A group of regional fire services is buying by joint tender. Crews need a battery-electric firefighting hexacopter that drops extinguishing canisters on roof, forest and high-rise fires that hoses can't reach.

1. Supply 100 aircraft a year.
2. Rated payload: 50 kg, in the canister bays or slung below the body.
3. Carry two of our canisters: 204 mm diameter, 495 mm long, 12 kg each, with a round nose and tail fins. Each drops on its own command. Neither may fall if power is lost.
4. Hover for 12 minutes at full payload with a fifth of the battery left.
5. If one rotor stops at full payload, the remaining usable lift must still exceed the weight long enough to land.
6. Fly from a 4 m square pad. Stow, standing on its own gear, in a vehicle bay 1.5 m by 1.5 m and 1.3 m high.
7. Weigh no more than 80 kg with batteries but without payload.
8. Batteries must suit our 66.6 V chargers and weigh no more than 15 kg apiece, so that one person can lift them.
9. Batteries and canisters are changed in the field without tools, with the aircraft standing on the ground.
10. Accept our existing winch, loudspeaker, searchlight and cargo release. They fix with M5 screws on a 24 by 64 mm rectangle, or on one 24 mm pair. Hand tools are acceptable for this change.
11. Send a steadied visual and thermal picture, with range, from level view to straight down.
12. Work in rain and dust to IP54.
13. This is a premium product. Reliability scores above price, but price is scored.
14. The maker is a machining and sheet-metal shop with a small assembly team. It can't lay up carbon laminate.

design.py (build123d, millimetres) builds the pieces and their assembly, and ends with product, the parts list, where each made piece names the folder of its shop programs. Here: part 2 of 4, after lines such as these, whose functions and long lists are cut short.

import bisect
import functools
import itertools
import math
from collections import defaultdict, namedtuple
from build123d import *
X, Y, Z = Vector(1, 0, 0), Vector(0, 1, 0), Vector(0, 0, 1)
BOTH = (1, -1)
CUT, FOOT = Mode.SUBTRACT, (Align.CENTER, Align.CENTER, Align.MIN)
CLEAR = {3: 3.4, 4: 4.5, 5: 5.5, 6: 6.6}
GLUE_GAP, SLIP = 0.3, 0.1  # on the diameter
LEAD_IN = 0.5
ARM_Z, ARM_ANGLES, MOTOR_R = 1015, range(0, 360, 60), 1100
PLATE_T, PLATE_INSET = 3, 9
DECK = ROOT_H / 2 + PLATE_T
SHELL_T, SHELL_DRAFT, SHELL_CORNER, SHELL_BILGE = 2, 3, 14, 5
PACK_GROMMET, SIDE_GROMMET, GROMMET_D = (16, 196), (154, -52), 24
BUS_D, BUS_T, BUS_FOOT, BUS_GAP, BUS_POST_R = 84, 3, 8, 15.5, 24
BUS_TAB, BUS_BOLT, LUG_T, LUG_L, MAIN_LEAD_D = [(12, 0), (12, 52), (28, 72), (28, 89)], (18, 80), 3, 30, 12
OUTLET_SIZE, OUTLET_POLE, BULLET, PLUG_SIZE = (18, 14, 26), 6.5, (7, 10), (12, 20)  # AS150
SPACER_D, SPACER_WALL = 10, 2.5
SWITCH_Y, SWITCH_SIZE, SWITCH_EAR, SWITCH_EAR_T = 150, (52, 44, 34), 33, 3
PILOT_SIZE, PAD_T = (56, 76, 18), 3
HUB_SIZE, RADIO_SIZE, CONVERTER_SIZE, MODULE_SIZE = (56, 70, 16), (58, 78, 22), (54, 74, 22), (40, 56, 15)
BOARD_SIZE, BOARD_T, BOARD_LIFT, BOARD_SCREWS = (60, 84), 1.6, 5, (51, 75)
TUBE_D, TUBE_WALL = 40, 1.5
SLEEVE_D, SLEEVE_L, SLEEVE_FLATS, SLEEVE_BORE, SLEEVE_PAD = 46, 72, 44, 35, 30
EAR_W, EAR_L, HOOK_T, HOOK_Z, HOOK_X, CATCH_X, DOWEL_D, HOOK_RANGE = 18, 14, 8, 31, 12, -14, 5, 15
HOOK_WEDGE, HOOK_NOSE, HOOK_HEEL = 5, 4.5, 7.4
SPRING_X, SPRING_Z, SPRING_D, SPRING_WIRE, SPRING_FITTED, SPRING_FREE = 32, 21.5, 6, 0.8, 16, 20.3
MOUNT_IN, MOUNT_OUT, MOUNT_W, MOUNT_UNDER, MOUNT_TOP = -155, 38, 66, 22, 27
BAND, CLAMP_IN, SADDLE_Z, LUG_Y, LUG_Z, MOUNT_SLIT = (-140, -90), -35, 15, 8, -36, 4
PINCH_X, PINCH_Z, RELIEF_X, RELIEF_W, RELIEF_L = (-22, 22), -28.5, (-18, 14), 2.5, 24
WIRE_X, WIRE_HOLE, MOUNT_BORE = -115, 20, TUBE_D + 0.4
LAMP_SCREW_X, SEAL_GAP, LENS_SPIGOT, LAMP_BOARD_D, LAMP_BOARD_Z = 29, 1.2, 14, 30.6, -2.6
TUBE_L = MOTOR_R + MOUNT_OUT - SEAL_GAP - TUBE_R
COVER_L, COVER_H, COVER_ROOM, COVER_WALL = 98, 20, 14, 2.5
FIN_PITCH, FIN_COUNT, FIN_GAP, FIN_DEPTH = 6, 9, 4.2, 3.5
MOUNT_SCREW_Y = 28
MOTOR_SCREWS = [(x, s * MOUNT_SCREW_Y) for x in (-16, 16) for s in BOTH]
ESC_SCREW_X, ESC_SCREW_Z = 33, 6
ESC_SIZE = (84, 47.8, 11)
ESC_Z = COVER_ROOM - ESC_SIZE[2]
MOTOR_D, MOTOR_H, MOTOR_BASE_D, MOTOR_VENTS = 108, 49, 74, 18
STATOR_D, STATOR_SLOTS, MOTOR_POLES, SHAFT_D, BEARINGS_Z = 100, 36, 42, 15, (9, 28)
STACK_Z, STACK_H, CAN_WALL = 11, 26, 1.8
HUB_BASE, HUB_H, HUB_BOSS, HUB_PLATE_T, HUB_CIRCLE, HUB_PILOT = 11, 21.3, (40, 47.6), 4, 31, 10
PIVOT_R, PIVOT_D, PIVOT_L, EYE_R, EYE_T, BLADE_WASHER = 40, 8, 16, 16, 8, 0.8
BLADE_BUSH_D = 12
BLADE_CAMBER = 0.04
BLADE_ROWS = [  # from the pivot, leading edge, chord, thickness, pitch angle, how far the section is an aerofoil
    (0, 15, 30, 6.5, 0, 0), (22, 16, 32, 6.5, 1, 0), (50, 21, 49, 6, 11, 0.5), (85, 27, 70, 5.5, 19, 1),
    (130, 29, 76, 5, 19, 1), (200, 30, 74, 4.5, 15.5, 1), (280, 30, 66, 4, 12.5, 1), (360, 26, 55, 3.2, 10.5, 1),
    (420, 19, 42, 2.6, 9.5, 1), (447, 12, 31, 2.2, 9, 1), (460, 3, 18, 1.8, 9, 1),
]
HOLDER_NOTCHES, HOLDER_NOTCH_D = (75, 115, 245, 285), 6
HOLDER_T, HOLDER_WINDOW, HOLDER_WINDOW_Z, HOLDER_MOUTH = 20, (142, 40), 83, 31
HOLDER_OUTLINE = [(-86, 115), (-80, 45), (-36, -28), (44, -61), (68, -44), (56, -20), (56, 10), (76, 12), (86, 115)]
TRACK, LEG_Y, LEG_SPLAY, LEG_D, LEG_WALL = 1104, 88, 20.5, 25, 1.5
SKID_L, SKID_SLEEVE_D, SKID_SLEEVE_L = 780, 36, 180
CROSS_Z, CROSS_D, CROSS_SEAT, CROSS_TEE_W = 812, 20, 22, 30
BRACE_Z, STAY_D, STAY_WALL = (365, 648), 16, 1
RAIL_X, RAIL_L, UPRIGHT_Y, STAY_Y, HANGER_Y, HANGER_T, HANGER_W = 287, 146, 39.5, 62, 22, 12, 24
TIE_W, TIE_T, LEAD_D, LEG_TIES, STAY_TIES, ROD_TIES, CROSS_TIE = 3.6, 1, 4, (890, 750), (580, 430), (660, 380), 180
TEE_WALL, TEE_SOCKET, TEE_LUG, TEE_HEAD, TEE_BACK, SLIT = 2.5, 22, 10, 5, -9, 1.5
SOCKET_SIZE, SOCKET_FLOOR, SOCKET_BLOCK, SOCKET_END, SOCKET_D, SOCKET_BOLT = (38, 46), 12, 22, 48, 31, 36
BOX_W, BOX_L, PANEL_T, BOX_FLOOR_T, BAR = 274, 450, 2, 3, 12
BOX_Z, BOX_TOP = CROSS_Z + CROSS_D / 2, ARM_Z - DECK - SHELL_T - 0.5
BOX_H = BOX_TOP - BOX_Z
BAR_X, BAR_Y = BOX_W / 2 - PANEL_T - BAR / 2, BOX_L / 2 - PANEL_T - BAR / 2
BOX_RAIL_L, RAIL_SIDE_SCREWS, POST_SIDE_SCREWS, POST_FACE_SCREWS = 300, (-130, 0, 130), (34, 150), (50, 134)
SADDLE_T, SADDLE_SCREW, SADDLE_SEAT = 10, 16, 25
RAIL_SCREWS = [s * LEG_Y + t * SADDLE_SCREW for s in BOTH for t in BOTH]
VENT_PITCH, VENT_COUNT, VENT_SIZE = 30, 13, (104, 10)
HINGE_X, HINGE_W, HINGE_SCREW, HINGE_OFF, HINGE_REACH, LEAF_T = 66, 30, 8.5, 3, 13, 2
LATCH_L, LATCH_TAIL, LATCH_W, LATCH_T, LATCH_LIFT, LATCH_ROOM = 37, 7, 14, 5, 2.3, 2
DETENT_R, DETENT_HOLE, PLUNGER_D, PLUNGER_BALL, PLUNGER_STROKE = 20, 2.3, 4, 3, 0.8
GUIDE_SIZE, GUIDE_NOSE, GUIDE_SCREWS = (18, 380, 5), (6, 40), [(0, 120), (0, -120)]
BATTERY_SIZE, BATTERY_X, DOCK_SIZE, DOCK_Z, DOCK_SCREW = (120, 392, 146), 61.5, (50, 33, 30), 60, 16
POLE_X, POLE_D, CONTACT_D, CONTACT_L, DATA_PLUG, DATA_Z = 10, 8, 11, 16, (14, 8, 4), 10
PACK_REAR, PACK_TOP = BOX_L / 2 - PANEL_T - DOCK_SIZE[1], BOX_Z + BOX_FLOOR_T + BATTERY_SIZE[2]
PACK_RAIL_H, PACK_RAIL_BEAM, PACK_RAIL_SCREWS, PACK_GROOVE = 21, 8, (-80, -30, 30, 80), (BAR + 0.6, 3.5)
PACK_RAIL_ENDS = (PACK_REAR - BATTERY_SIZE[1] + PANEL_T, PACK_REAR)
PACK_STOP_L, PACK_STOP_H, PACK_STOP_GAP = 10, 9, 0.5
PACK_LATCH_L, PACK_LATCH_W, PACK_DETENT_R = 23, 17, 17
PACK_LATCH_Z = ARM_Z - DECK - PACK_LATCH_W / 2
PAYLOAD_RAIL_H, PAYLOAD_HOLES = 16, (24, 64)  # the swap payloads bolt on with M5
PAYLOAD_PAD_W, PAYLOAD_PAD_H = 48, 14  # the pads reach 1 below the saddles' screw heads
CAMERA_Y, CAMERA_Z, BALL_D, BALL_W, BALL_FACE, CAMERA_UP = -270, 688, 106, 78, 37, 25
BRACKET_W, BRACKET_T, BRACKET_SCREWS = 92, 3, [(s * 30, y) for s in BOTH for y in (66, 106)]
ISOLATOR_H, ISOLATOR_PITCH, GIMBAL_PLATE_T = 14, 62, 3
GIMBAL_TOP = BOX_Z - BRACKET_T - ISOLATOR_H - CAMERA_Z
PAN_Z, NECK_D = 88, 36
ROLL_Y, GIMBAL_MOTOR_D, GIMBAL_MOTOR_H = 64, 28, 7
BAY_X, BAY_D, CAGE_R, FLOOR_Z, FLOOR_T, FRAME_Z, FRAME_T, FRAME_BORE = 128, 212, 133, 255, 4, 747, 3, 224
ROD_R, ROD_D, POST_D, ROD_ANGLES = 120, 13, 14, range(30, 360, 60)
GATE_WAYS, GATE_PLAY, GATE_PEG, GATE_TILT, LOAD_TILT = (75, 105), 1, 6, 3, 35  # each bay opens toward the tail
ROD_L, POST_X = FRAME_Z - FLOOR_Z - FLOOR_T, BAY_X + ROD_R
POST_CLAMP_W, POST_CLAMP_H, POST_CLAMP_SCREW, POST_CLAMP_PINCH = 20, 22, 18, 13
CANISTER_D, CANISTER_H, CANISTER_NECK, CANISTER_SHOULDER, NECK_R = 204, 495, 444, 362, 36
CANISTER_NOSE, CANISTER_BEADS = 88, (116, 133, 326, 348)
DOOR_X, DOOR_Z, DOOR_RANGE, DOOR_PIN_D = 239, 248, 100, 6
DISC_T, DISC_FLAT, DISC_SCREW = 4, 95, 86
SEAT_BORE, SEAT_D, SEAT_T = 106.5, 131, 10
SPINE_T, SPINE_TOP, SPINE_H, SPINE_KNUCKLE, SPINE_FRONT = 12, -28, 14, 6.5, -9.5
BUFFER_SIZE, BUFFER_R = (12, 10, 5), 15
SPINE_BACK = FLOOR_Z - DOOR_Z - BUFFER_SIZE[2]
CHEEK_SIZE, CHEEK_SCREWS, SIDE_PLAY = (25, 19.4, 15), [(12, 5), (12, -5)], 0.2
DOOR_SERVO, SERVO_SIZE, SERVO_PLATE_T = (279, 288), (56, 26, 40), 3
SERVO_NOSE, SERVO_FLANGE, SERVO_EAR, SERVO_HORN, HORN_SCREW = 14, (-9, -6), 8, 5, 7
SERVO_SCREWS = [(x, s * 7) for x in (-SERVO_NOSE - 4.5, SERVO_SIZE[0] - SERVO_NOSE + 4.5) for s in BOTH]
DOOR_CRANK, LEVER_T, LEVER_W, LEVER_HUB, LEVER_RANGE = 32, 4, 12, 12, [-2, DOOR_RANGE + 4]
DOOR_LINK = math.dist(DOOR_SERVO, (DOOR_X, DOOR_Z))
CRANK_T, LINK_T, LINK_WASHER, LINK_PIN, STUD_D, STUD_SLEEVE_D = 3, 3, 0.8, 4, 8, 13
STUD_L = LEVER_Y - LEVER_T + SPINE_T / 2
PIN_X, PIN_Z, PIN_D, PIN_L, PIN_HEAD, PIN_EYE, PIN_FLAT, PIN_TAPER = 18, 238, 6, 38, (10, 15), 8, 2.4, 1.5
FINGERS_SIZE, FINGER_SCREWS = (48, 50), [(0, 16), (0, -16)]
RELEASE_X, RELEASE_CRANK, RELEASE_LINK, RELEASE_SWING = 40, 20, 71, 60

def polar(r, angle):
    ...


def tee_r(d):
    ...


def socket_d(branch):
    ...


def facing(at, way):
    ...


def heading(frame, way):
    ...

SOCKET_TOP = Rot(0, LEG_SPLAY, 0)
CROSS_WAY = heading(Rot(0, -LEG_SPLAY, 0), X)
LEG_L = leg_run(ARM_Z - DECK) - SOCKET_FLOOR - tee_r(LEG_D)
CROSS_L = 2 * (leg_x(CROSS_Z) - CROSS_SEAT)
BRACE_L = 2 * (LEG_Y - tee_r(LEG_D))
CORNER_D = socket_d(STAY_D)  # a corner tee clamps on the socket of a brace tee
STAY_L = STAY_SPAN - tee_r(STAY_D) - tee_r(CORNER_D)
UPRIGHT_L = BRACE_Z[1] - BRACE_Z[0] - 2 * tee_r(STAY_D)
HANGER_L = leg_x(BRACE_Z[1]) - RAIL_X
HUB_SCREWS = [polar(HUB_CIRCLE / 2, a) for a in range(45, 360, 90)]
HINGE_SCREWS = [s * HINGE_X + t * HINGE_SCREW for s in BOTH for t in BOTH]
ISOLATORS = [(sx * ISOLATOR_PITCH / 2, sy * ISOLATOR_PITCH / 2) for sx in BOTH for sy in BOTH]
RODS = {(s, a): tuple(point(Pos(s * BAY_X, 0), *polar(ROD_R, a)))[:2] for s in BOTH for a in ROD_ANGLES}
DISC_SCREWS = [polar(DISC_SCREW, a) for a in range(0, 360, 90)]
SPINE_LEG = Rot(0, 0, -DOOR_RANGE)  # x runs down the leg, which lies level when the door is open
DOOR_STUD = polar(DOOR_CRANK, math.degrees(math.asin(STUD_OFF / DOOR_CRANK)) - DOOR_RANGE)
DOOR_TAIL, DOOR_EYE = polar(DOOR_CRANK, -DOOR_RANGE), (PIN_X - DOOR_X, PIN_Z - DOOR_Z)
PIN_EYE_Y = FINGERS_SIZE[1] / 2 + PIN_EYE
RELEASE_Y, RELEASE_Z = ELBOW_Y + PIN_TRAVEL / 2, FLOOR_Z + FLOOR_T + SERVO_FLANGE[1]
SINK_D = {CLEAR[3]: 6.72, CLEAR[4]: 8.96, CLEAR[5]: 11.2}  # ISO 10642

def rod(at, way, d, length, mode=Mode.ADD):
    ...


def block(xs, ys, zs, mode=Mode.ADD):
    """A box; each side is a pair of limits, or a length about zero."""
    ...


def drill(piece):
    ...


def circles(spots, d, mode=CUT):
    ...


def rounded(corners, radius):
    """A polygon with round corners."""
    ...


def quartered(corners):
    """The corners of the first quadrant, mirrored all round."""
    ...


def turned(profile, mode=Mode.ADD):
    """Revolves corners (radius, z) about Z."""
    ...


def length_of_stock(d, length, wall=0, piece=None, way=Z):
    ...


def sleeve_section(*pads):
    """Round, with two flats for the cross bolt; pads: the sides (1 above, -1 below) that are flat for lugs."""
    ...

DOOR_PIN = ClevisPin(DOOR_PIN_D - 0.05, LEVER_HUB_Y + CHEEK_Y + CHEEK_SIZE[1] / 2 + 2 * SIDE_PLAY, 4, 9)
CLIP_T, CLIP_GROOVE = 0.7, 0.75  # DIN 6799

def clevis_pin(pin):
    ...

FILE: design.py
def make_latch_hook():
    """Its nose rides up over the catch pin as the arm is raised; a thumb on the tail (5 to 10 N) lifts it again.
    The face is a self-locking wedge: the spring drives it down until the joint is tight, taking up 0.15 either way."""
    slope = math.radians(HOOK_WEDGE)
    throat, nose = (CATCH_X - HOOK_X - DOWEL_D / 2 / math.cos(slope) + s * HOOK_NOSE * math.tan(slope) for s in BOTH)
    side = [(throat, HOOK_NOSE), (nose, -HOOK_NOSE), (nose - 2.5, -HOOK_NOSE), (nose - 10, 5), (nose - 8, 9), (54, 9), (54, 6),
            (28, 2), (11, 2), (4, -6), (-6, -HOOK_HEEL), (-11, -HOOK_HEEL), (-17, HOOK_NOSE)]
    with BuildPart() as part:
        extrude(rounded(side, 1), HOOK_T)
        drill("Latch hook")
    return part.part


def make_latch_spring():
    return length_of_stock(SPRING_D, SPRING_FITTED, SPRING_WIRE)


def make_arm_tube():
    return length_of_stock(TUBE_D, TUBE_L, TUBE_WALL, "Arm tube", X)


def mount_section():
    """The extruded section: a deck on a ring for the 40 mm arm tube, with pinch lugs and a foot."""
    with BuildSketch() as section:
        add(sleeve_section())
        with Locations((0, (MOUNT_UNDER + MOUNT_TOP) / 2)):
            Rectangle(MOUNT_W, MOUNT_TOP - MOUNT_UNDER)
        fillet([v for v in section.vertices() if abs(v.Y - MOUNT_UNDER) < 0.01 and abs(v.X) < SLEEVE_D / 2], 3)
        with Locations((0, LUG_Z)):
            Rectangle(2 * LUG_Y, -LUG_Z, align=(Align.CENTER, Align.MIN))
            Rectangle(28, 3, align=(Align.CENTER, Align.MIN))
        Circle(MOUNT_BORE / 2, mode=CUT)
    return section.sketch


def make_motor_mount():
    with BuildPart() as part:
        extrude(Plane.YZ.offset(MOUNT_IN) * mount_section(), MOUNT_OUT - MOUNT_IN)
        block((MOUNT_IN, MOUNT_OUT), MOUNT_SLIT, (LUG_Z, 0), CUT)
        block((MOUNT_IN, BAND[0]), MOUNT_W, (LUG_Z, SADDLE_Z), CUT)
        block((BAND[1], CLAMP_IN), MOUNT_W, (LUG_Z, SADDLE_Z), CUT)
        block(BAND, MOUNT_W, (LUG_Z, -SLEEVE_D / 2), CUT)
        with BuildSketch(Plane.XZ), Locations(*[(x, 0) for x in RELIEF_X]):
            SlotCenterToCenter(RELIEF_L, RELIEF_W, rotation=90)
        extrude(amount=SLEEVE_D, both=True, mode=CUT)
        fillet([e for e in part.edges().filter_by(Axis.Z) if abs(e.center().Y) > MOUNT_W / 2 - 0.1], 8)
        drill("Motor mount")
    return part.part


def make_controller_cover():
    with BuildPart() as part:
        with BuildSketch():
            RectangleRounded(COVER_L, MOUNT_W, 8)
        extrude(amount=COVER_H)
        x, y, boss = COVER_L / 2 - COVER_WALL, MOUNT_W / 2 - COVER_WALL, MOUNT_SCREW_Y - 4
        extrude(rounded(quartered([(x, boss), (21, boss), (14, y)]), 5.5), COVER_ROOM, mode=CUT)
        block((x - 1, COVER_L), 18, (0, 6), CUT)  # way out for the three phase leads
        with Locations(*[(-COVER_L / 2 + 10 + k * FIN_PITCH, 0, COVER_H) for k in range(FIN_COUNT)]):
            Box(FIN_GAP, MOUNT_W, 2 * FIN_DEPTH, mode=CUT)
        drill("Controller cover")
    return part.part


LENS_OUTSIDE = [(18, -LENS_SPIGOT), (18.15, 0), (23, 0), (23, 2.5), (17, 2.5), (16, 14), (13.5, 19), (8, 21.5), (0, 22)]
LENS_INSIDE = [(0, 19.5), (7.3, 19), (11.7, 17), (13.5, 13.3), (14.4, LAMP_BOARD_Z + BOARD_T),
               (15.4, LAMP_BOARD_Z + BOARD_T), (15.6, -LENS_SPIGOT)]


def lens_moulding():
    with BuildPart() as part:
        turned(LENS_OUTSIDE + LENS_INSIDE)
        extrude(rounded([(-11, -18), (-8, -34), (8, -34), (11, -18)], 3), 2.5)
        with Locations((0, 0, 2)), PolarLocations(16.6, 8, 22.5):
            Cone(2, 1.4, 11, align=(Align.CENTER, Align.CENTER, Align.MIN))
    return part.part


def make_lamp_lens():
    with BuildPart() as part:
        add(lens_moulding())
        drill("Lamp lens")
    return part.part


def make_lamp_board():
    return length_of_stock(LAMP_BOARD_D, BOARD_T)


def hub_outline():
    (x, y), end = (s / 2 for s in HUB_BOSS), PIVOT_R + EYE_R
    return rounded(quartered([(x, y), (EYE_R - 1, end)]), 14)


def make_rotor_hub():
    """The boss carries the hub plate and ends each blade's swing."""
    with BuildPart() as part:
        extrude(hub_outline(), HUB_BASE)
        with BuildSketch():
            RectangleRounded(*HUB_BOSS, 5)
        extrude(amount=HUB_H)
        drill("Rotor hub")
    return part.part


def make_hub_plate():
    with BuildPart() as part:
        with BuildSketch():
            add(hub_outline())
            circles(HUB_SCREWS, CLEAR[5])
            circles([(0, 0)], HUB_PILOT)
        extrude(amount=HUB_PLATE_T)
        drill("Hub plate")
    return part.part


def blade_section(hand, x, lead, chord, thick, pitch, foil):
    sides = []
    for side in BOTH:
        spots = []
        for k in range(9):
            along, up = polar(1, 180 * k / 8)
            y = lead - chord * (1 - along) / 2
            camber = y * math.tan(math.radians(pitch)) + BLADE_CAMBER * foil * chord * up**2
            spots.append(Vector(x, hand * y, camber + side * thick / 2 * up * (1 + 0.45 * foil * along) / (1 + 0.09 * foil)))
        sides.append(Edge.make_spline(spots[::side], [Vector(0, -hand * 0.1, t) * side * thick / 5 for t in BOTH],
                                      parameters=list(range(9)), scale=False))
    return Wire(sides)


@functools.cache
def blade_foil(hand):
    return Solid.make_loft([blade_section(hand, *row) for row in BLADE_ROWS])


def blade_eye():
    with BuildPart() as part:
        with BuildSketch(Plane.XZ.rotated((0, 0, 180))):
            with BuildLine():
                edge = ThreePointArc((EYE_R - 0.6, -EYE_T / 2), (EYE_R, 0), (EYE_R - 0.6, EYE_T / 2))
                Polyline(edge @ 1, (0, EYE_T / 2), (0, -EYE_T / 2), edge @ 0)
            make_face()
        revolve(axis=Axis.Z)
    return part.part


def blade(hand):
    """One of a bought, balanced pair of carbon blades for a 1000 x 460 folding propeller; its solid eye has a steel bush."""
    with BuildPart() as part:
        add(blade_foil(hand))
        add(blade_eye())
        Cylinder(BLADE_BUSH_D / 2, 2 * EYE_T, mode=CUT)
    return part.part


def make_blade_ccw():
    return blade(1)


def make_blade_cw():
    with BuildPart() as part:
        add(blade(1))
        mirror(about=Plane.XZ, mode=Mode.REPLACE)
    return part.part


def make_blade_holder():
    """Snaps sideways onto the arm tube; both folded blades lie in its window."""
    lip = HOLDER_MOUTH / 2
    with BuildPart() as part:
        with BuildSketch():
            add(rounded(HOLDER_OUTLINE, 10))
            with Locations((0, HOLDER_WINDOW_Z)):
                RectangleRounded(*HOLDER_WINDOW, 6, mode=CUT)
            Circle(TUBE_D / 2 - 0.5, mode=CUT)
            circles([polar(TUBE_D / 2, a) for a in HOLDER_NOTCHES], HOLDER_NOTCH_D)
            add(rounded([(0, -lip), (18, -lip), (60, -30), (80, 12), (18, lip), (0, lip)], 0), mode=CUT)
        extrude(amount=HOLDER_T)
    return part.part


# Landing gear


def make_leg_socket():
    """Z runs up the leg; the slanted top lies against the lower plate."""
    with BuildPart() as part:
        block(*SOCKET_SIZE, (-SOCKET_BLOCK, SOCKET_BLOCK))
        split(bisect_by=Plane(SOCKET_TOP), keep=Keep.BOTTOM)
        rod((0, 0, -SOCKET_END), Z, SOCKET_D, SOCKET_END - SOCKET_BLOCK)
        rod((0, 0, -SOCKET_FLOOR), -Z, LEG_D + 2 * SLIP, SOCKET_END, CUT)
        drill("Leg socket")
    return part.part


def tee_section(d, flat):
    """A slit ring for a tube, flat toward +X, with pinch lugs toward +Y."""
    r = tee_r(d)
    with BuildSketch() as section:
        Circle(r)
        add(rounded([(0, -r), (flat, -r), (flat, r), (TEE_HEAD, r), (TEE_HEAD, r + TEE_LUG), (TEE_BACK, r + TEE_LUG), (TEE_BACK, 0)], 0))
        fillet([v for v in section.vertices() if abs(v.X - TEE_BACK) < 0.01 and 0 < v.Y < r], 5.5)
        Circle((d + SLIP) / 2, mode=CUT)
        Rectangle(SLIT, 2 * r + TEE_LUG, align=(Align.CENTER, Align.MIN), mode=CUT)
    return section.sketch


def tee(piece, d, branch):
    """Clamps on a tube along Z; the branch tube is bonded into its socket along X."""
    with BuildPart() as part:
        extrude(tee_section(d, tee_r(d)), tee_r(branch) + 0.5, both=True)
        rod((tee_r(d), 0, 0), X, socket_d(branch), TEE_SOCKET)
        rod((tee_r(d), 0, 0), X, branch + GLUE_GAP / 2, TEE_SOCKET, CUT)
        drill(piece)
    return part.part


def make_foot_tee():
    return tee("Foot tee", LEG_D, LEG_D)


def make_brace_tee():
    return tee("Brace tee", LEG_D, STAY_D)


def make_stay_tee():
    return tee("Stay tee", STAY_D, STAY_D)


def make_corner_tee():
    return tee("Corner tee", CORNER_D, STAY_D)


def make_cross_tee():
    seat = CROSS_WAY * CROSS_SEAT
    with BuildPart() as part:
        extrude(Pos(0, 0, seat.Z) * tee_section(LEG_D, 2 * CROSS_SEAT), CROSS_TEE_W / 2, both=True)
        split(bisect_by=Plane(seat, z_dir=CROSS_WAY), keep=Keep.BOTTOM)
        rod(seat, CROSS_WAY, 2 * tee_r(CROSS_D), TEE_SOCKET)
        rod(seat, CROSS_WAY, CROSS_D + GLUE_GAP / 2, TEE_SOCKET, CUT)
        drill("Cross tee")
    return part.part


def make_leg():
    return length_of_stock(LEG_D, LEG_L, LEG_WALL, "Leg")


def make_skid():
    return length_of_stock(LEG_D, SKID_L, LEG_WALL)


def make_skid_sleeve():
    return length_of_stock(SKID_SLEEVE_D, SKID_SLEEVE_L, (SKID_SLEEVE_D - LEG_D) / 2)


def make_cross_tube():
    return length_of_stock(CROSS_D, CROSS_L, LEG_WALL)


def make_lower_brace():
    return length_of_stock(STAY_D, BRACE_L, LEG_WALL)


def make_upper_brace():
    return length_of_stock(STAY_D, BRACE_L, 2 * LEG_WALL, "Upper brace")


def make_stay_rail():
    return length_of_stock(STAY_D, RAIL_L, LEG_WALL)


def make_level_stay():
    return length_of_stock(STAY_D, STAY_L, STAY_WALL)


def make_upright_stay():
    return length_of_stock(STAY_D, UPRIGHT_L, STAY_WALL)


def make_hanger():
    """Carries the cage's rail in its eye; a bolt through the brace keeps it from swinging down."""
    with BuildPart() as part:
        with BuildSketch():
            with Locations((HANGER_L / 2, 0)):
                RectangleRounded(HANGER_L + HANGER_W, HANGER_W, 7)
            circles([(0, 0), (HANGER_L, 0)], STAY_D + 2 * SLIP)
        extrude(amount=HANGER_T)
        drill("Hanger")
    return part.part


def make_post_clamp():
    rail = RAIL_X - POST_X
    with BuildPart() as part:
        block((-POST_D / 2 - 2, rail + POST_CLAMP_PINCH + 6), POST_CLAMP_W, POST_CLAMP_H)
        fillet(part.edges().filter_by(Axis.Y), 1.5)
        rod((rail, -POST_CLAMP_W / 2, 0), Y, STAY_D + SLIP, POST_CLAMP_W, CUT)
        block((rail, 2 * rail), POST_CLAMP_W, SLIT, CUT)
        drill("Post clamp")
    return part.part


# Battery box


def make_box_floor():
    with BuildPart() as part:
        with BuildSketch():
            RectangleRounded(BOX_W - 2 * PANEL_T, BOX_L - 2 * PANEL_T, 1)
            with Locations((BATTERY_X, 30), (-BATTERY_X, 30)), GridLocations(0, 42, 1, 8):
                SlotOverall(88, 24, mode=CUT)  # cooling slots
            circles([(s * BAR_X, y) for s in BOTH for y in (*RAIL_SCREWS, BAR_Y, -BAR_Y)], CLEAR[4])
            circles([(s * BAR_X, t * PAYLOAD_HOLES[1] / 2) for s in BOTH for t in BOTH], CLEAR[5])
            circles(GUIDE_SCREWS, CLEAR[3])
        extrude(amount=BOX_FLOOR_T)
        drill("Box floor")
    return part.part


def make_battery_guide():
    """Runs between the packs' inner runners and leads their pins to the docks."""
    (w, length, high), (tip, taper) = GUIDE_SIZE, GUIDE_NOSE
    side = [(tip / 2, -length / 2), (w / 2, taper - length / 2), (w / 2, length / 2)]
    with BuildPart() as part:
        extrude(rounded(side + [(-x, y) for x, y in side[::-1]], 2), high)
        drill("Battery guide")
    return part.part


def make_pack_rail():
    """Hangs from the lower plate on six pillars and runs in the groove of a pack, which it holds down and in line.
    The lug at its tail stops the pack, so that the dock bears only the plug's force."""
    front, back = PACK_RAIL_ENDS
    face, low = back + PACK_STOP_GAP, -PACK_RAIL_H - PACK_STOP_H
    lug = [(face, -PACK_RAIL_H), (face, low), (face + PACK_STOP_L, low), (face + PACK_STOP_L, 0)]
    edges = [front + 20, *(y + s * 7 for y in PACK_RAIL_SCREWS for s in (-1, 1)), back - 20]
    with BuildPart() as part:
        with BuildSketch():
            add(rounded([(front, 0), (front, 3 - PACK_RAIL_H), (front + 12, -PACK_RAIL_H), *lug], 1))
            for a, b in zip(edges[::2], edges[1::2]):
                with Locations(((a + b) / 2, 0)):
                    RectangleRounded(b - a, 2 * (PACK_RAIL_H - PACK_RAIL_BEAM), 5, mode=CUT)
        extrude(amount=BAR)
        drill("Pack rail")
    return part.part


def make_pack_latch():
    """Hangs in front of its pack; turned either way until it meets the lower plate, it lets the pack out."""
    with BuildPart() as part:
        with BuildSketch():
            SlotCenterPoint((PACK_LATCH_L / 4, 0), (0, 0), PACK_LATCH_W - 2)
            RectangleRounded(PACK_LATCH_L, PACK_LATCH_W, 3, align=(Align.MIN, Align.CENTER))
        extrude(amount=LATCH_T)
        drill("Pack latch")
    return part.part


def make_payload_rail():
    """Its pad holds a swap payload below the cross tubes and their saddles."""
    side = [(PAYLOAD_PAD_W / 2, -PAYLOAD_PAD_H), (PAYLOAD_PAD_W / 2, 0), (BOX_W / 2, 0), (BOX_W / 2, PAYLOAD_RAIL_H)]
    with BuildPart() as part:
        with BuildSketch() as outline:
            add(rounded(side + [(-x, y) for x, y in side[::-1]], 0))
            fillet([v for v in outline.vertices() if abs(v.X) < BAR_X], 5)
            fillet([v for v in outline.vertices() if abs(v.X) > BAR_X], 1)
        extrude(amount=BAR)
        drill("Payload rail")
    return part.part


def make_box_rail():
    with BuildPart() as part:
        Box(BAR, BOX_RAIL_L, BAR)
        drill("Box rail")
    return part.part


def make_box_post():
    with BuildPart() as part:
        block(BAR, BAR, (0, BOX_H - BOX_FLOOR_T))
        drill("Box post")
    return part.part


RAIL_HEIGHTS = (BOX_FLOOR_T + BAR / 2, ARM_Z - DECK - BAR / 2 - BOX_Z)
SIDE_SCREWS = [(y, z) for y in RAIL_SIDE_SCREWS for z in RAIL_HEIGHTS] + [(s * BAR_Y, z) for s in BOTH for z in POST_SIDE_SCREWS]
BACK_SCREWS = [(s * BAR_X, z) for s in BOTH for z in POST_FACE_SCREWS]
DOCK_SCREWS = [(s * BATTERY_X + t * DOCK_SCREW, DOCK_Z) for s in BOTH for t in BOTH]


def make_box_side():
    with BuildPart() as part:
        with BuildSketch():
            RectangleRounded(BOX_L - 2 * PANEL_T, BOX_H, 1, align=(Align.CENTER, Align.MIN))
            RectangleRounded(BOX_RAIL_L, BOX_H + SHELL_T, 1, align=(Align.CENTER, Align.MIN))
            with Locations((0, BOX_H / 2)), GridLocations(VENT_PITCH, 0, VENT_COUNT, 1):
                SlotOverall(*VENT_SIZE, rotation=90, mode=CUT)
            circles(SIDE_SCREWS, CLEAR[4])
        extrude(amount=PANEL_T)
    return part.part


def make_box_back():
    with BuildPart() as part:
        with BuildSketch():
            RectangleRounded(BOX_W, BOX_H, 2, align=(Align.CENTER, Align.MIN))
            circles(BACK_SCREWS + DOCK_SCREWS, CLEAR[4])
        extrude(amount=PANEL_T)
    return part.part


def make_box_door():
    with BuildPart() as part:
        with BuildSketch():
            with Locations((0, BOX_H / 2 - 1)):
                RectangleRounded(BOX_W, BOX_H - 3, 2)
            with Locations(*[(s * BOX_W / 2, POST_FACE_SCREWS[1]) for s in BOTH]):
                RectangleRounded(BOX_W - 2 * (BAR_X - LATCH_TAIL - LATCH_ROOM), LATCH_W + 2 * LATCH_ROOM, 3, mode=CUT)
            circles([(s * (BAR_X - DETENT_R), POST_FACE_SCREWS[1]) for s in BOTH], DETENT_HOLE)
            circles([(x, HINGE_REACH - HINGE_OFF) for x in HINGE_SCREWS], CLEAR[3])
        extrude(amount=PANEL_T)
    return part.part


def make_turn_latch():
    with BuildPart() as part:
        with BuildSketch():
            with Locations((LATCH_L / 2 - LATCH_TAIL, 0)):
                RectangleRounded(LATCH_L, LATCH_W, 3)
            circles([(0, 0)], 5.2)
        extrude(amount=LATCH_T)
        drill("Turn latch")
    return part.part


def make_tube_saddle():
    ear, low = SADDLE_SCREW + 6, SADDLE_SEAT
    with BuildPart() as part:
        with BuildSketch():
            add(rounded([(ear, -0.5), (ear, -low), (-ear, -low), (-ear, -0.5)], 1.5))
            SlotOverall(2 * CROSS_D, CROSS_D + SLIP, rotation=90, mode=CUT)
        extrude(amount=SADDLE_T)
        drill("Tube saddle")
    return part.part


def make_camera_bracket():
    with BuildPart() as part:
        with BuildSketch():
            add(rounded([(-BRACKET_W / 2, -44), (BRACKET_W / 2, -44), (BRACKET_W / 2, 118), (-BRACKET_W / 2, 118)], 14))
            circles(BRACKET_SCREWS, CLEAR[3])
            circles([(0, 0), (0, 84)], 36)
        extrude(amount=BRACKET_T)
        drill("Camera bracket")
    return part.part


# Canister cage


def make_cage_frame():
    with BuildPart() as part:
        with BuildSketch():
            SlotCenterToCenter(2 * BAY_X, 2 * (CAGE_R - 3))
            circles([(s * BAY_X, 0) for s in BOTH], FRAME_BORE)
            circles([*RODS.values(), *((s * POST_X, 0) for s in BOTH)], CLEAR[5])
            for s in BOTH:
                add(rounded([(0, s * 62), (62, s * 118), (-62, s * 118)], 6), mode=CUT)
        extrude(amount=FRAME_T)
    return part.part


def make_cage_floor():
    with BuildPart() as part:
        with BuildSketch():
            SlotCenterToCenter(2 * BAY_X, 2 * CAGE_R)
            circles([(s * BAY_X, 0) for s in BOTH], BAY_D)
            circles([*RODS.values(), *FINGER_SCREWS], CLEAR[5])
            circles([(s * PIN_X, PIN_EYE_Y) for s in BOTH], 8)  # way in for the link screws
            with Locations(*[(s * (RELEASE_X + SERVO_SIZE[0] / 2 - SERVO_NOSE), RELEASE_Y) for s in BOTH]):
                RectangleRounded(SERVO_SIZE[0] + 0.6, SERVO_SIZE[1] + 0.6, 2, mode=CUT)
        extrude(amount=FLOOR_T)
        drill("Cage floor")
    return part.part


def make_guide_rod():
    return length_of_stock(ROD_D, ROD_L, piece="Guide rod")


def make_gate_rod():
    """Comes out by hand for loading: a peg holds its top, a thumb screw its foot."""
    return length_of_stock(ROD_D, ROD_L - GATE_PLAY, piece="Gate rod")


def make_cage_post():
    return length_of_stock(POST_D, ROD_L, piece="Cage post")


def make_door_cheek():
    with BuildPart() as part:
        block((-SPINE_KNUCKLE, CHEEK_SIZE[0] - SPINE_KNUCKLE), CHEEK_SIZE[1], (FLOOR_Z - DOOR_Z - CHEEK_SIZE[2], FLOOR_Z - DOOR_Z))
        drill("Door cheek")
    return part.part


def make_door_pin():
    return clevis_pin(DOOR_PIN)

def make_door_spine():
    """Hinged at the origin; the release pin goes through the eye at its far end."""
    (eye_x, eye_z), low = DOOR_EYE, SPINE_TOP - SPINE_H
    along, across = heading(SPINE_LEG, X), heading(SPINE_LEG, Y)
    back, front = across * SPINE_BACK, across * SPINE_FRONT
    knee, heel = (tuple(side + along * (z - side.Y) / along.Y)[:2] for side, z in ((front, SPINE_TOP), (back, low)))
    corners = [tuple(back)[:2], polar(SPINE_KNUCKLE, 120), tuple(front)[:2], knee, (eye_x + 6, SPINE_TOP), (eye_x + 6, eye_z + 6),
               (eye_x - 6, eye_z + 6), (eye_x - 6, eye_z - 6), (eye_x - 2, low), heel]
    with BuildPart() as part:
        with BuildSketch() as side:
            add(rounded(corners, 0))
            fillet([v for v in side.vertices() if v.Y < -1 and abs(v.Y - SPINE_TOP) > 0.01], 5)
            fillet([v for v in side.vertices() if abs(v.Y - SPINE_TOP) < 0.01], 1.5)
            Circle(SPINE_KNUCKLE)
        extrude(amount=SPINE_T)
        drill("Door spine")
    return part.part


def make_door_buffer():
    """On the back of the spine; it meets the cage's floor when the door flies open."""
    with BuildPart() as part:
        with BuildSketch():
            RectangleRounded(*BUFFER_SIZE[:2], 1)
        extrude(amount=BUFFER_SIZE[2])
    return part.part


def make_nose_seat():
    """Centres and cushions the canister's nose on the door."""
    return make_ring(SEAT_BORE, SEAT_D, SEAT_T)


def make_stud_sleeve():
    return make_ring(STUD_D, STUD_SLEEVE_D, SPINE_T)


def door_disc(spokes):
    with BuildPart() as part:
        with BuildSketch():
            Circle(CANISTER_D / 2)
            Circle(DISC_SCREW - 9, mode=CUT)
            if spokes:
                Circle(36)
                with PolarLocations(DISC_SCREW / 2, spokes):
                    Rectangle(DISC_SCREW, 16)
            with Locations((DISC_FLAT, 0)):
                Rectangle(20, CANISTER_D, align=(Align.MIN, Align.CENTER), mode=CUT)
            circles(DISC_SCREWS, CLEAR[4])
        extrude(amount=DISC_T)
    return part.part


def make_door_disc():
    return door_disc(8)


def make_door_ring():
    return door_disc(0)


def make_door_spacer():
    return length_of_stock(SPACER_D, SPINE_H, SPACER_WALL)


def make_door_stud():
    return length_of_stock(STUD_D, STUD_L, piece="Door stud")


def make_door_lever():
    """Turns on the door's pin; its stud lies behind the spine, lifts the door shut, and swings away again."""
    with BuildPart() as part:
        with BuildSketch():
            for end, width in (((0, 0), LEVER_W - 2), (DOOR_STUD, LEVER_W)):
                SlotCenterPoint((Vector(end) + Vector(DOOR_TAIL)) / 2, DOOR_TAIL, width)
        extrude(amount=LEVER_T)
        rod((0, 0, LEVER_T), -Z, LEVER_W, LEVER_HUB)
        drill("Door lever")
    return part.part


def make_servo_plate():
    x, z = DOOR_SERVO[0] - POST_X, DOOR_SERVO[1] - BRACE_Z[0]
    with BuildPart() as part:
        with BuildSketch():
            add(rounded([(-8, 9), (-8, -12), (x - 18, -32), (x - 18, z - 24), (x + 18, z - 24), (x + 18, -22), (26, -12), (26, 9)], 3))
            with Locations((x, z + SERVO_SIZE[0] / 2 - SERVO_NOSE)):
                RectangleRounded(SERVO_SIZE[1] + 0.6, SERVO_SIZE[0] + 0.6, 2, mode=CUT)
            circles([(0, 0), (POST_CLAMP_SCREW, 0)], CLEAR[4])
        extrude(amount=SERVO_PLATE_T)
        drill("Servo plate")
    return part.part


def crank(piece, throw):
    with BuildPart() as part:
        with BuildSketch():
            Circle(HORN_SCREW + 4.5)
            with Locations((throw / 2, 0)):
                SlotCenterToCenter(throw, 10)
        extrude(amount=CRANK_T)
        drill(piece)
    return part.part


def link(piece, length):
    with BuildPart() as part:
        with BuildSketch(), Locations((length / 2, 0)):
            SlotCenterToCenter(length, 9)
        extrude(amount=LINK_T)
        drill(piece)
    return part.part


def make_door_crank():
    return crank("Door crank", DOOR_CRANK)


def make_release_crank():
    return crank("Release crank", RELEASE_CRANK)


def make_door_link():
    return link("Door link", DOOR_LINK)


def make_release_link():
    return link("Release link", RELEASE_LINK)


def make_finger_block():
    with BuildPart() as part:
        block(*FINGERS_SIZE, (-7, FLOOR_Z - PIN_Z))
        fillet(part.edges().filter_by(Axis.Z), 1.5)
        block(FINGERS_SIZE[0], SPINE_T + 3, (-7, 6.2), CUT)  # the shut door meets the slot's floor
        drill("Finger block")
    return part.part


def make_release_pin():
    with BuildPart() as part:
        rod((0, 0, 0), Z, *PIN_HEAD)
        rod((0, 0, 0), -Z, PIN_D - 0.06, PIN_L)
        chamfer(part.edges().sort_by(Axis.Z)[0], PIN_TAPER)
        block(PIN_HEAD[0], (PIN_FLAT, PIN_HEAD[0]), (2, PIN_HEAD[1]), CUT)
        drill("Release pin")
    return part.part


# Standard parts

HEADS = {  # diameter, height, key
    "ISO7380": {3: (5.7, 1.65, 2), 4: (7.6, 2.2, 2.5), 5: (9.5, 2.75, 3), 6: (10.5, 3.3, 4)},
    "ISO4762": {3: (5.5, 3, 2.5), 4: (7, 4, 3), 5: (8.5, 5, 4)},
}


def hexagon(flats, z, height, mode=Mode.ADD):
    with BuildSketch(Plane.XY.offset(z)) as outline:
        RegularPolygon(flats / 2, 6, major_radius=False)
    extrude(outline.sketch, height, mode=mode)


def make_screw(standard, d, length):
    with BuildPart() as part:
        if standard == "ISO10642":
            head = SINK_D[CLEAR[d]]
            turned([(0, -length), (d / 2, -length), (d / 2, (d - head) / 2), (head / 2, 0), (0, 0)])
            hexagon(HEADS["ISO7380"][d][2], 0, -0.4 * d, CUT)
        elif standard == "TAPPING":
            turned([(0, -length), (0.3, -length), (d / 2, 2.3 - length), (d / 2, 0), (2.75, 0), (2.75, 1.4), (1.8, 2.4), (0, 2.4)])
            block(2.8, 0.7, (1, 3), CUT)
            block(0.7, 2.8, (1, 3), CUT)
        else:
            head, high, key = HEADS[standard][d]
            crown = [(head / 2, 0.2 * high), (0.4 * head, 0.65 * high), (0.23 * head, high)] if standard == "ISO7380" else [(head / 2, high)]
            turned([(0, -length), (d / 2, -length), (d / 2, 0), (head / 2, 0), *crown, (0, high)])
            hexagon(key, high, -0.6 * high, CUT)
    return part.part


def make_shoulder_screw(d, length, thread, thread_l, head, high):
    with BuildPart() as part:
        rod((0, 0, 0), Z, head, high)
        chamfer(part.edges().sort_by(Axis.Z)[-1], 0.5)
        rod((0, 0, 0), -Z, d - 0.04, length)
        rod((0, 0, -length), -Z, thread, thread_l)
        hexagon(d / 2, high, -0.7 * high, CUT)
    return part.part


def make_nut(d, flats, high, collar=0):
    with BuildPart() as part:
        hexagon(flats, 0, high)
        if collar:
            rod((0, 0, high), Z, flats - 0.6, collar)
        rod((0, 0, 0), Z, d, high + collar, CUT)
    return part.part


def make_ring(bore, d, high):
    return length_of_stock(d, high, (d - bore) / 2)


def make_e_clip(groove, d):
    with BuildPart() as part:
        add(make_ring(groove, d, CLIP_T))
        extrude(rounded([(0, -0.42 * groove), (d, -0.6 * groove), (d, 0.6 * groove), (0, 0.42 * groove)], 0), CLIP_T, mode=CUT)
    return part.part


def make_o_ring():
    with BuildPart() as part:
        Torus((37 + 1.5) / 2, 1.5 / 2)
    return part.part


def make_grommet(leads):
    """Its membrane closes round each lead."""
    r = GROMMET_D / 2
    with BuildPart() as part:
        turned([(0, -1.5), (r + 1, -1.5), (r + 1, 0), (r, 0), (r, PLATE_T), (r + 3, PLATE_T), (r + 3, PLATE_T + 2), (r - 2, PLATE_T + 2),
                (r - 2, 0), (0, 0)])
        for (x, y), d in leads.items():
            rod((x, y, 0), -Z, d, PLATE_T, CUT)
    return part.part


def make_skid_plug():
    with BuildPart() as part:
        rod((0, 0, 0), Z, SKID_SLEEVE_D - 0.5, 10)
        fillet(part.edges().sort_by(Axis.Z)[-1], 9)
        rod((0, 0, 0), -Z, LEG_D - 2 * LEG_WALL + 0.1, 16)
    return part.part


def make_rail_plug():
    with BuildPart() as part:
        rod((0, 0, 0), Z, STAY_D, 3)
        fillet(part.edges().sort_by(Axis.Z)[-1], 2)
        rod((0, 0, 0), -Z, STAY_D - 2 * LEG_WALL + 0.1, 10)
    return part.part


def make_wire_bush():
    r = WIRE_HOLE / 2
    with BuildPart() as part:
        turned([(r - 1, -8.5), (r + 0.05, -8.5), (r + 0.05, 0), (r + 2, 0), (r + 2, 1.2), (r - 1, 1.2)])
    return part.part


def make_isolator():
    with BuildPart() as part:
        turned([(0, 0), (6, 0), (6, -2), (4.5, -3), (7, -6), (7, -8), (4.5, -11), (6, -12), (6, -ISOLATOR_H), (0, -ISOLATOR_H)])
        rod((0, 0, -ISOLATOR_H), -Z, 3, GIMBAL_PLATE_T)
        rod((0, 0, 0), -Z, 3, 7, CUT)
    return part.part


def make_plunger():
    with BuildPart() as part:
        rod((0, 0, 0), Z, PLUNGER_D, LATCH_T)
        rod((0, 0, 0), Z, PLUNGER_BALL + 0.06, PLUNGER_BALL, CUT)
    return part.part


def make_plunger_nose():
    with BuildPart() as part:
        rod((0, 0, -PLUNGER_STROKE), Z, PLUNGER_BALL, PLUNGER_BALL)
        fillet(part.edges().sort_by(Axis.Z)[0], PLUNGER_BALL / 2 - 0.05)
    return part.part


def make_thumb_screw():
    """DIN 653 M5 x 16."""
    with BuildPart() as part:
        rod((0, 0, 0), Z, 20, 4)
        chamfer(part.edges().filter_by(GeomType.CIRCLE), 0.4)
        rod((0, 0, 0), -Z, 5, 16)
    return part.part


# Lift motor, a bought outrunner


def make_motor_stator():
    with BuildPart() as part:
        rod((0, 0, 0), Z, MOTOR_BASE_D, 9)
        rod((0, 0, 0), Z, 40, 37)
        with BuildSketch(Plane.XY.offset(STACK_Z)):
            Circle(37)
            with PolarLocations(STATOR_D / 2 - 8, STATOR_SLOTS):
                Rectangle(16, 3.4)
            with PolarLocations(27, 6):
                Circle(5.5, mode=CUT)
        extrude(amount=STACK_H)
        rod((0, 0, 0), Z, 28, MOTOR_H, CUT)
        rod((0, 0, 0), Z, 32, BEARINGS_Z[0] + 9, CUT)
        rod((0, 0, BEARINGS_Z[1]), Z, 32, 9, CUT)
        for x, y in MOTOR_SCREWS:
            rod((x, y, 0), Z, 4, 9, CUT)
    return part.part


def make_motor_winding():
    with BuildPart() as part:
        turned([(38, 10), (40, 8), (46.5, 8), (48.5, 10), (48.5, 38), (46.5, 40), (40, 40), (38, 38)])
        with BuildSketch(Plane.XY.offset(STACK_Z)), PolarLocations(STATOR_D / 2 - 8, STATOR_SLOTS):
            Rectangle(16, 3.4)
        extrude(amount=STACK_H, mode=CUT)
    return part.part


def make_motor_bell():
    r = MOTOR_D / 2
    with BuildPart() as part:
        turned([(0, 6), (9.5, 6), (9.5, BEARINGS_Z[0] - 0.05), (SHAFT_D / 2 - 0.02, BEARINGS_Z[0] - 0.05), (SHAFT_D / 2 - 0.02, 37.05),
                (9.5, 37.05), (9.5, 38), (22, 38), (22, 41), (r - CAN_WALL, 41), (r - CAN_WALL, 7), (r - 1, 7), (r, 8), (r, 40),
                (r - 0.6, 40.5), (r, 41), (r, MOTOR_H - 0.5), (r - 0.5, MOTOR_H), (HUB_PILOT / 2 - 0.02, MOTOR_H),
                (HUB_PILOT / 2 - 0.02, MOTOR_H + 4), (HUB_PILOT / 2 - 1, MOTOR_H + 5), (0, MOTOR_H + 5)])
        with BuildSketch(Plane.XY.offset(STACK_Z)), PolarLocations(STATOR_D / 2 + 1.4, MOTOR_POLES):
            Rectangle(2, 6)
        extrude(amount=STACK_H)
        with Locations((0, 0, 7)), PolarLocations(r, MOTOR_VENTS):
            Box(3 * CAN_WALL, 2, 3, mode=CUT)
        with Locations((0, 0, MOTOR_H - 4)), PolarLocations(r - 3, MOTOR_VENTS):
            Box(12, 14.5, 5, mode=CUT)
        with Locations((0, 0, MOTOR_H - 7)), PolarLocations(r - 6, MOTOR_VENTS):
            Box(4, 11, 4, mode=CUT)
        for x, y in HUB_SCREWS:
            rod((x, y, MOTOR_H), -Z, 5, 11, CUT)
    return part.part


# Bought electronics


def casing(size, ports=0):
    """A small unit's case, with keyed sockets in both of its ends."""
    with BuildPart() as part:
        with BuildSketch():
            RectangleRounded(*size[:2], 4)
        extrude(amount=size[2])
        chamfer(part.edges().group_by(Axis.Z)[-1], 1)
        if ports:
            with Locations((0, 0, size[2] / 2)), GridLocations(12, size[1], ports, 2):
                Box(10, 8, 6)
    return part.part


def make_flight_controller():
    with BuildPart() as part:
        add(casing(PILOT_SIZE, 3))
        with Locations((0, 0, PILOT_SIZE[2] / 2)), GridLocations(PILOT_SIZE[0], 12, 2, 5):
            Box(8, 10, 6)
    return part.part


ESC_TAPS = [((s * ESC_SCREW_X, t * ESC_SIZE[1] / 2, ESC_SCREW_Z - ESC_Z), Y * -t, 9) for s in BOTH for t in BOTH]


def make_motor_controller():
    with BuildPart() as part:
        add(casing(ESC_SIZE))
        block((ESC_SIZE[0] / 2 - 10, ESC_SIZE[0] / 2), 18, (0.5 - ESC_Z, 0))
        for at, way, depth in ESC_TAPS:
            rod(at, way, 3, depth, CUT)
    return part.part


def make_radio():
    with BuildPart() as part:
        add(casing(RADIO_SIZE, 3))
        block(40, 40, (RADIO_SIZE[2], RADIO_SIZE[2] + 7))
        with BuildSketch(Plane.XY.offset(RADIO_SIZE[2] + 1)):
            Circle(18)
            Circle(8, mode=CUT)
            with PolarLocations(13, 7):
                Rectangle(16, 2.5, rotation=30, mode=CUT)
        extrude(amount=6, mode=CUT)
        for s in BOTH:
            rod((-22, s * 31, RADIO_SIZE[2]), Z, 8, 26)
    return part.part


def make_converter():
    with BuildPart() as part:
        add(casing(CONVERTER_SIZE, 1))
        with Locations((0, 0, CONVERTER_SIZE[2])), GridLocations(6, 0, 7, 1):
            Box(3.5, CONVERTER_SIZE[1], 10, mode=CUT)
    return part.part


def make_main_switch():
    with BuildPart() as part:
        add(casing(SWITCH_SIZE))
        with BuildSketch():
            SlotCenterToCenter(2 * SWITCH_EAR, 11)
            circles([(s * SWITCH_EAR, 0) for s in BOTH], CLEAR[3])
        extrude(amount=SWITCH_EAR_T)
    return part.part


def make_cable_lug():
    with BuildPart() as part:
        block(18, (-8, 12), LUG_T)
        rod((0, 10, 0), Y, 13, LUG_L - 10)
        Cylinder(3.2, LUG_T, mode=CUT)
    return part.part


def lead_spots(d, count):
    """Where one or two leads lie on a tube, about +X."""
    r = (d + LEAD_D) / 2 + 0.1
    return [polar(r, (2 * k + 1 - count) * math.degrees(math.asin((LEAD_D / 2 + 0.05) / r))) for k in range(count)]


def make_cable_tie(d, count):
    """Round a tube and its leads; the strap runs straight from the tube to the leads."""
    spots = lead_spots(d, count)
    turn = math.degrees(math.atan2(*spots[-1][::-1]) + math.acos((d - LEAD_D) / 2 / math.hypot(*spots[-1])))
    with BuildPart() as part:
        with BuildSketch():
            for more, mode in ((TIE_T, Mode.ADD), (0, CUT)):
                side = [polar(d / 2 + more, turn), tuple(Vector(spots[-1]) + Vector(polar(LEAD_D / 2 + more + 0.3, turn)))[:2],
                        (spots[-1][0] + LEAD_D / 2 + more + 0.2, spots[-1][1] + 0.9)]
                Circle(d / 2 + more, mode=mode)
                add(rounded(side + [(x, -y) for x, y in side[::-1]], 0), mode=mode)
        extrude(amount=TIE_W / 2, both=True)
    return part.part


def make_antenna():
    with BuildPart() as part:
        rod((0, 0, 0), Z, 48, 16)
        fillet(part.edges().sort_by(Axis.Z)[-1], 6)
    return part.part


def make_arm_socket():
    """Two AS150 poles on edge, with one solder cup on each busbar."""
    with BuildPart() as part:
        block((0, OUTLET_SIZE[0]), *OUTLET_SIZE[1:])
        for s in BOTH:
            rod((OUTLET_SIZE[0], 0, s * OUTLET_POLE), -X, *BULLET, CUT)
            block((-8, 0), BULLET[0], (s * BUS_GAP / 2, s * (BUS_GAP / 2 - 3)))
    return part.part


def make_arm_plug():
    """One pole; it passes the wire bush, the cross bolts and the conduit seal on its lead."""
    with BuildPart() as part:
        rod((0, 0, 0), X, *PLUG_SIZE)
        rod((0, 0, 0), -X, BULLET[0] + 0.02, BULLET[1])
        chamfer(part.edges().sort_by(Axis.X)[0], LEAD_IN)
    return part.part


def make_panel_fitting(d, depth):
    with BuildPart() as part:
        turned([(0, -depth), (d / 2, -depth), (d / 2, 0), (d / 2 + 1.2, 0), (d / 2 + 1.2, 1), (d / 2, 2), (d / 2 - 1.5, 2),
                (d / 2 - 1.5, 1.4), (d / 2 - 2, 1.4), (d / 2 - 2, 3), (0, 3.4)])
    return part.part


def make_battery():
    """Its runners are ramped and its groove is flared at the end that goes in first."""
    (w, length, high), (groove_w, groove_h), poles = BATTERY_SIZE, PACK_GROOVE, DOCK_Z - BOX_FLOOR_T
    with BuildPart() as part:
        block(w, (-length, 0), (6, high))
        fillet(part.edges().filter_by(Axis.Y), 8)
        for s in BOTH:
            extrude(Plane.YZ.offset(s * 48) * rounded([(-length, 0), (-20, 0), (0, 6), (-length, 6)], 0), 4, both=True)
        side = [(groove_w / 2, -length), (groove_w / 2, -20), (groove_w, 0)]
        extrude(Pos(0, 0, high) * rounded(side + [(-x, y) for x, y in side[::-1]], 0), -groove_h, mode=CUT)
        rod((0, -length, high + PACK_LATCH_Z - PACK_DETENT_R - PACK_TOP), Y, DETENT_HOLE, 1, CUT)
        block(84, (-length - 20, -length), (88, 104))
        block(64, (-length - 13, -length), (88, 104), CUT)
        block(DATA_PLUG[0], (0, DATA_PLUG[1]), tuple(poles + DATA_Z + s * DATA_PLUG[2] / 2 for s in BOTH))
        for s in BOTH:
            rod((s * POLE_X, 0, poles), Y, POLE_D, CONTACT_L - 2)
        chamfer(part.edges().group_by(Axis.Y)[-1], 2)
    return part.part


def make_battery_dock():
    with BuildPart() as part:
        block(DOCK_SIZE[0], (-DOCK_SIZE[1], 0), DOCK_SIZE[2])
        with Locations((0, DATA_PLUG[1] / 2 - DOCK_SIZE[1], DATA_Z)):
            Box(*(size + 2 * SIDE_PLAY for size in DATA_PLUG), mode=CUT)
        for s in BOTH:
            rod((s * POLE_X, -DOCK_SIZE[1], 0), Y, CONTACT_D, CONTACT_L, CUT)
            rod((s * DOCK_SCREW, 0, 0), -Y, 4, 10, CUT)
    return part.part


def make_hinge_leaf(outer):
    """The hinge's axis is X; the outer leaf lies under the floor, the inner one stands on the door."""
    with BuildPart() as part:
        if outer:
            block(HINGE_W, (0, HINGE_REACH + 6), (HINGE_OFF - LEAF_T, HINGE_OFF))
            rod((-HINGE_W / 2, 0, 0), X, 2 * HINGE_OFF - 0.2, HINGE_W)
            block(14.2, 2 * HINGE_OFF + 0.6, 4 * HINGE_OFF, CUT)
            rod((-HINGE_W / 2, 0, 0), X, 2.5, HINGE_W)
        else:
            block(HINGE_W, (HINGE_OFF - LEAF_T, HINGE_OFF), (HINGE_OFF + 0.5, HINGE_REACH + 6))
            block(14, (HINGE_OFF - LEAF_T, HINGE_OFF), (0, HINGE_REACH))
            rod((-7, 0, 0), X, 2 * HINGE_OFF - 0.2, 14)
            rod((-7, 0, 0), X, 2.6, 14, CUT)
        for s in BOTH:
            rod(X * s * HINGE_SCREW + (Y if outer else Z) * HINGE_REACH, Z if outer else Y, CLEAR[3], HINGE_OFF, CUT)
    return part.part


def make_servo_case():
    length, width, deep = SERVO_SIZE
    with BuildPart() as part:
        block((-SERVO_NOSE, length - SERVO_NOSE), width, (-deep, 0))
        fillet(part.edges().filter_by(Axis.Z), 3)
        block((-SERVO_NOSE - SERVO_EAR, length - SERVO_NOSE + SERVO_EAR), width, SERVO_FLANGE)
        rod((0, 0, 0), -Z, 8.06, 10, CUT)
        for x, y in SERVO_SCREWS:
            rod((x, y, 0), -Z, CLEAR[3], deep, CUT)
    return part.part


def make_servo_output():
    with BuildPart() as part:
        rod((0, 0, 0.1), Z, 2 * HORN_SCREW + 7, SERVO_HORN - 0.1)
        rod((0, 0, 0.1), -Z, 8, 10)
        for s in BOTH:
            rod((s * HORN_SCREW, 0, 0), Z, 3, SERVO_HORN, CUT)
    return part.part


def make_spare_plug():
    with BuildPart() as part:
        turned([(0, 0), (2.5, 0), (4, -8), (4, -20), (5, -20), (5, -28), (0, -28)])
    return part.part


# Camera, a bought gimbal; the origin is the ball's centre

TILTED = Rot(-CAMERA_UP, 0, 0)
WINDOWS = [(0, 20, 29), (15, -15, 23)]  # across, up, diameter
RANGEFINDER, CORE_SIZE = ((-24, -16), (-24, -8)), (56, (-26, 24), 56)
GIMBAL_MOTORS = [facing((0, 0, PAN_Z), -Z), facing((0, ROLL_Y, 0), -Y), facing((BALL_W / 2 + 0.5, 0, 0), -X)]


def make_gimbal_stator():
    with BuildPart() as part:
        rod((0, 0, -0.05), -Z, GIMBAL_MOTOR_D, GIMBAL_MOTOR_H - 0.05)
        rod((0, 0, 0), -Z, 10.06, GIMBAL_MOTOR_H, CUT)
    return part.part


def make_gimbal_rotor():
    with BuildPart() as part:
        rod((0, 0, 0), Z, GIMBAL_MOTOR_D, GIMBAL_MOTOR_H)
        rod((0, 0, 0), -Z, 10, GIMBAL_MOTOR_H - 0.5)
        Cylinder(3, 2 * GIMBAL_MOTOR_H, mode=CUT)
    return part.part


def motor_seat(frame, way):
    rod(frame.position, heading(frame, Z * way), GIMBAL_MOTOR_D, GIMBAL_MOTOR_H, CUT)


def make_gimbal_base():
    with BuildPart() as part:
        with BuildSketch(Plane.XY.offset(GIMBAL_TOP)):
            RectangleRounded(ISOLATOR_PITCH + 16, ISOLATOR_PITCH + 16, 8)
            circles(ISOLATORS, 3)
        extrude(amount=-GIMBAL_PLATE_T)
        turned([(3, PAN_Z + 0.5), (24, PAN_Z + 0.5), (27, PAN_Z + 4), (27, PAN_Z + 12), (33, PAN_Z + 12), (33, GIMBAL_TOP), (3, GIMBAL_TOP)])
        motor_seat(GIMBAL_MOTORS[0], -1)
    return part.part


def make_pan_arm():
    with BuildPart() as part:
        rod((0, 0, PAN_Z), -Z, NECK_D, PAN_Z - BALL_D / 2 - 3)
        side = [(0, 58), (40, 58), (ROLL_Y + 0.5, 34), (ROLL_Y + 0.5, 0), (ROLL_Y + 15, 0), (ROLL_Y + 15, 42), (48, 73), (0, 73)]
        extrude(Plane.YZ * rounded(side, 5), 12, both=True)
        rod((0, ROLL_Y + 0.5, 0), Y, NECK_D, 17)
        motor_seat(GIMBAL_MOTORS[0], 1)
        motor_seat(GIMBAL_MOTORS[1], -1)
    return part.part


def make_roll_yoke():
    with BuildPart() as part:
        Sphere(BALL_D / 2, rotation=(0, 90, 0))
        block(BALL_W + 1, 2 * BALL_D, 2 * BALL_D, CUT)
        x = BALL_W / 2 + 0.5
        half = [(x + 6, 18), (x + 6, 42), (22, ROLL_Y), (-22, ROLL_Y), (-x - 6, 42), (-x - 6, 18),
                (-x, 18), (-x, 38.5), (-19, 54.5), (19, 54.5), (x, 38.5), (x, 18)]
        extrude(rounded(half, 0), 17, both=True)
        motor_seat(GIMBAL_MOTORS[1], 1)
        motor_seat(GIMBAL_MOTORS[2], -1)
        rod((-x, 0, 0), X, 10, 6)
    return part.part


def make_camera_core():
    """Zoom camera, thermal imager and rangefinder behind their windows."""
    with BuildPart() as part:
        block(*CORE_SIZE)
        for x, z, d in WINDOWS:
            rod((x, 2 - BALL_FACE, z), Y, d, 22)
            rod((x, 2 - BALL_FACE, z), Y, d - 8, 1, CUT)
        block(RANGEFINDER[0], (2 - BALL_FACE, 0), RANGEFINDER[1])
    return part.part


def make_camera_ball():
    with BuildPart() as part:
        Sphere(BALL_D / 2, rotation=(0, 90, 0))
        block(BALL_W, (-BALL_FACE, BALL_D), 2 * BALL_D, Mode.INTERSECT)
        with BuildSketch(Plane.XZ.offset(BALL_FACE)):
            circles([(-16, -15), WINDOWS[1][:2]], 30, Mode.ADD)
            with Locations((0, -17)):
                Rectangle(30, 22)
        extrude(amount=-1.5, mode=CUT)
        block(*CORE_SIZE, CUT)
        for x, z, d in WINDOWS:
            rod((x, -BALL_FACE, z), Y, d, 24, CUT)
        block(RANGEFINDER[0], (-BALL_FACE, 0), RANGEFINDER[1], CUT)
        motor_seat(GIMBAL_MOTORS[2], 1)
        rod((-BALL_W / 2, 0, 0), X, 10.06, 6, CUT)
    return part.part


# Canisters, bought sealed


def make_canister():
    r = CANISTER_D / 2 - 1.5
    beads = [p for z in CANISTER_BEADS for p in ((r, z - 3), (r + 1.5, z), (r, z + 3))]
    with BuildPart() as part:
        with BuildSketch(Plane.XZ):
            with BuildLine():
                nose = JernArc((r - CANISTER_NOSE, 0), (1, 0), CANISTER_NOSE, 90)
                Polyline(nose @ 1, *beads, (r, CANISTER_SHOULDER), (NECK_R, CANISTER_NECK), (0, CANISTER_NECK), (0, 0), nose @ 0)
            make_face()
        revolve(axis=Axis.Z)
    return part.part


def make_canister_tail():
    r = CANISTER_D / 2 - 1.5
    fin = [(0, CANISTER_NECK), (NECK_R, CANISTER_NECK), (r, CANISTER_SHOULDER + 0.2), (r, CANISTER_H), (0, CANISTER_H)]
    with BuildPart() as part:
        rod((0, 0, CANISTER_NECK), Z, 2 * NECK_R, CANISTER_H - CANISTER_NECK)
        for angle in range(0, 360, 90):
            extrude(Rot(0, 0, angle) * (Plane.XZ * rounded(fin, 0)), 1.5, both=True)
    return part.part


# Swap payloads and their cases, bought

CASES = {"Winch": ((-458, -552), (335, 240, 175)), "Loudspeaker": ((-88, -584), (226, 162, 110)),
         "Searchlight": ((213, -584), (226, 162, 110)), "Cargo release": ((545, -618), (304, 186, 172))}
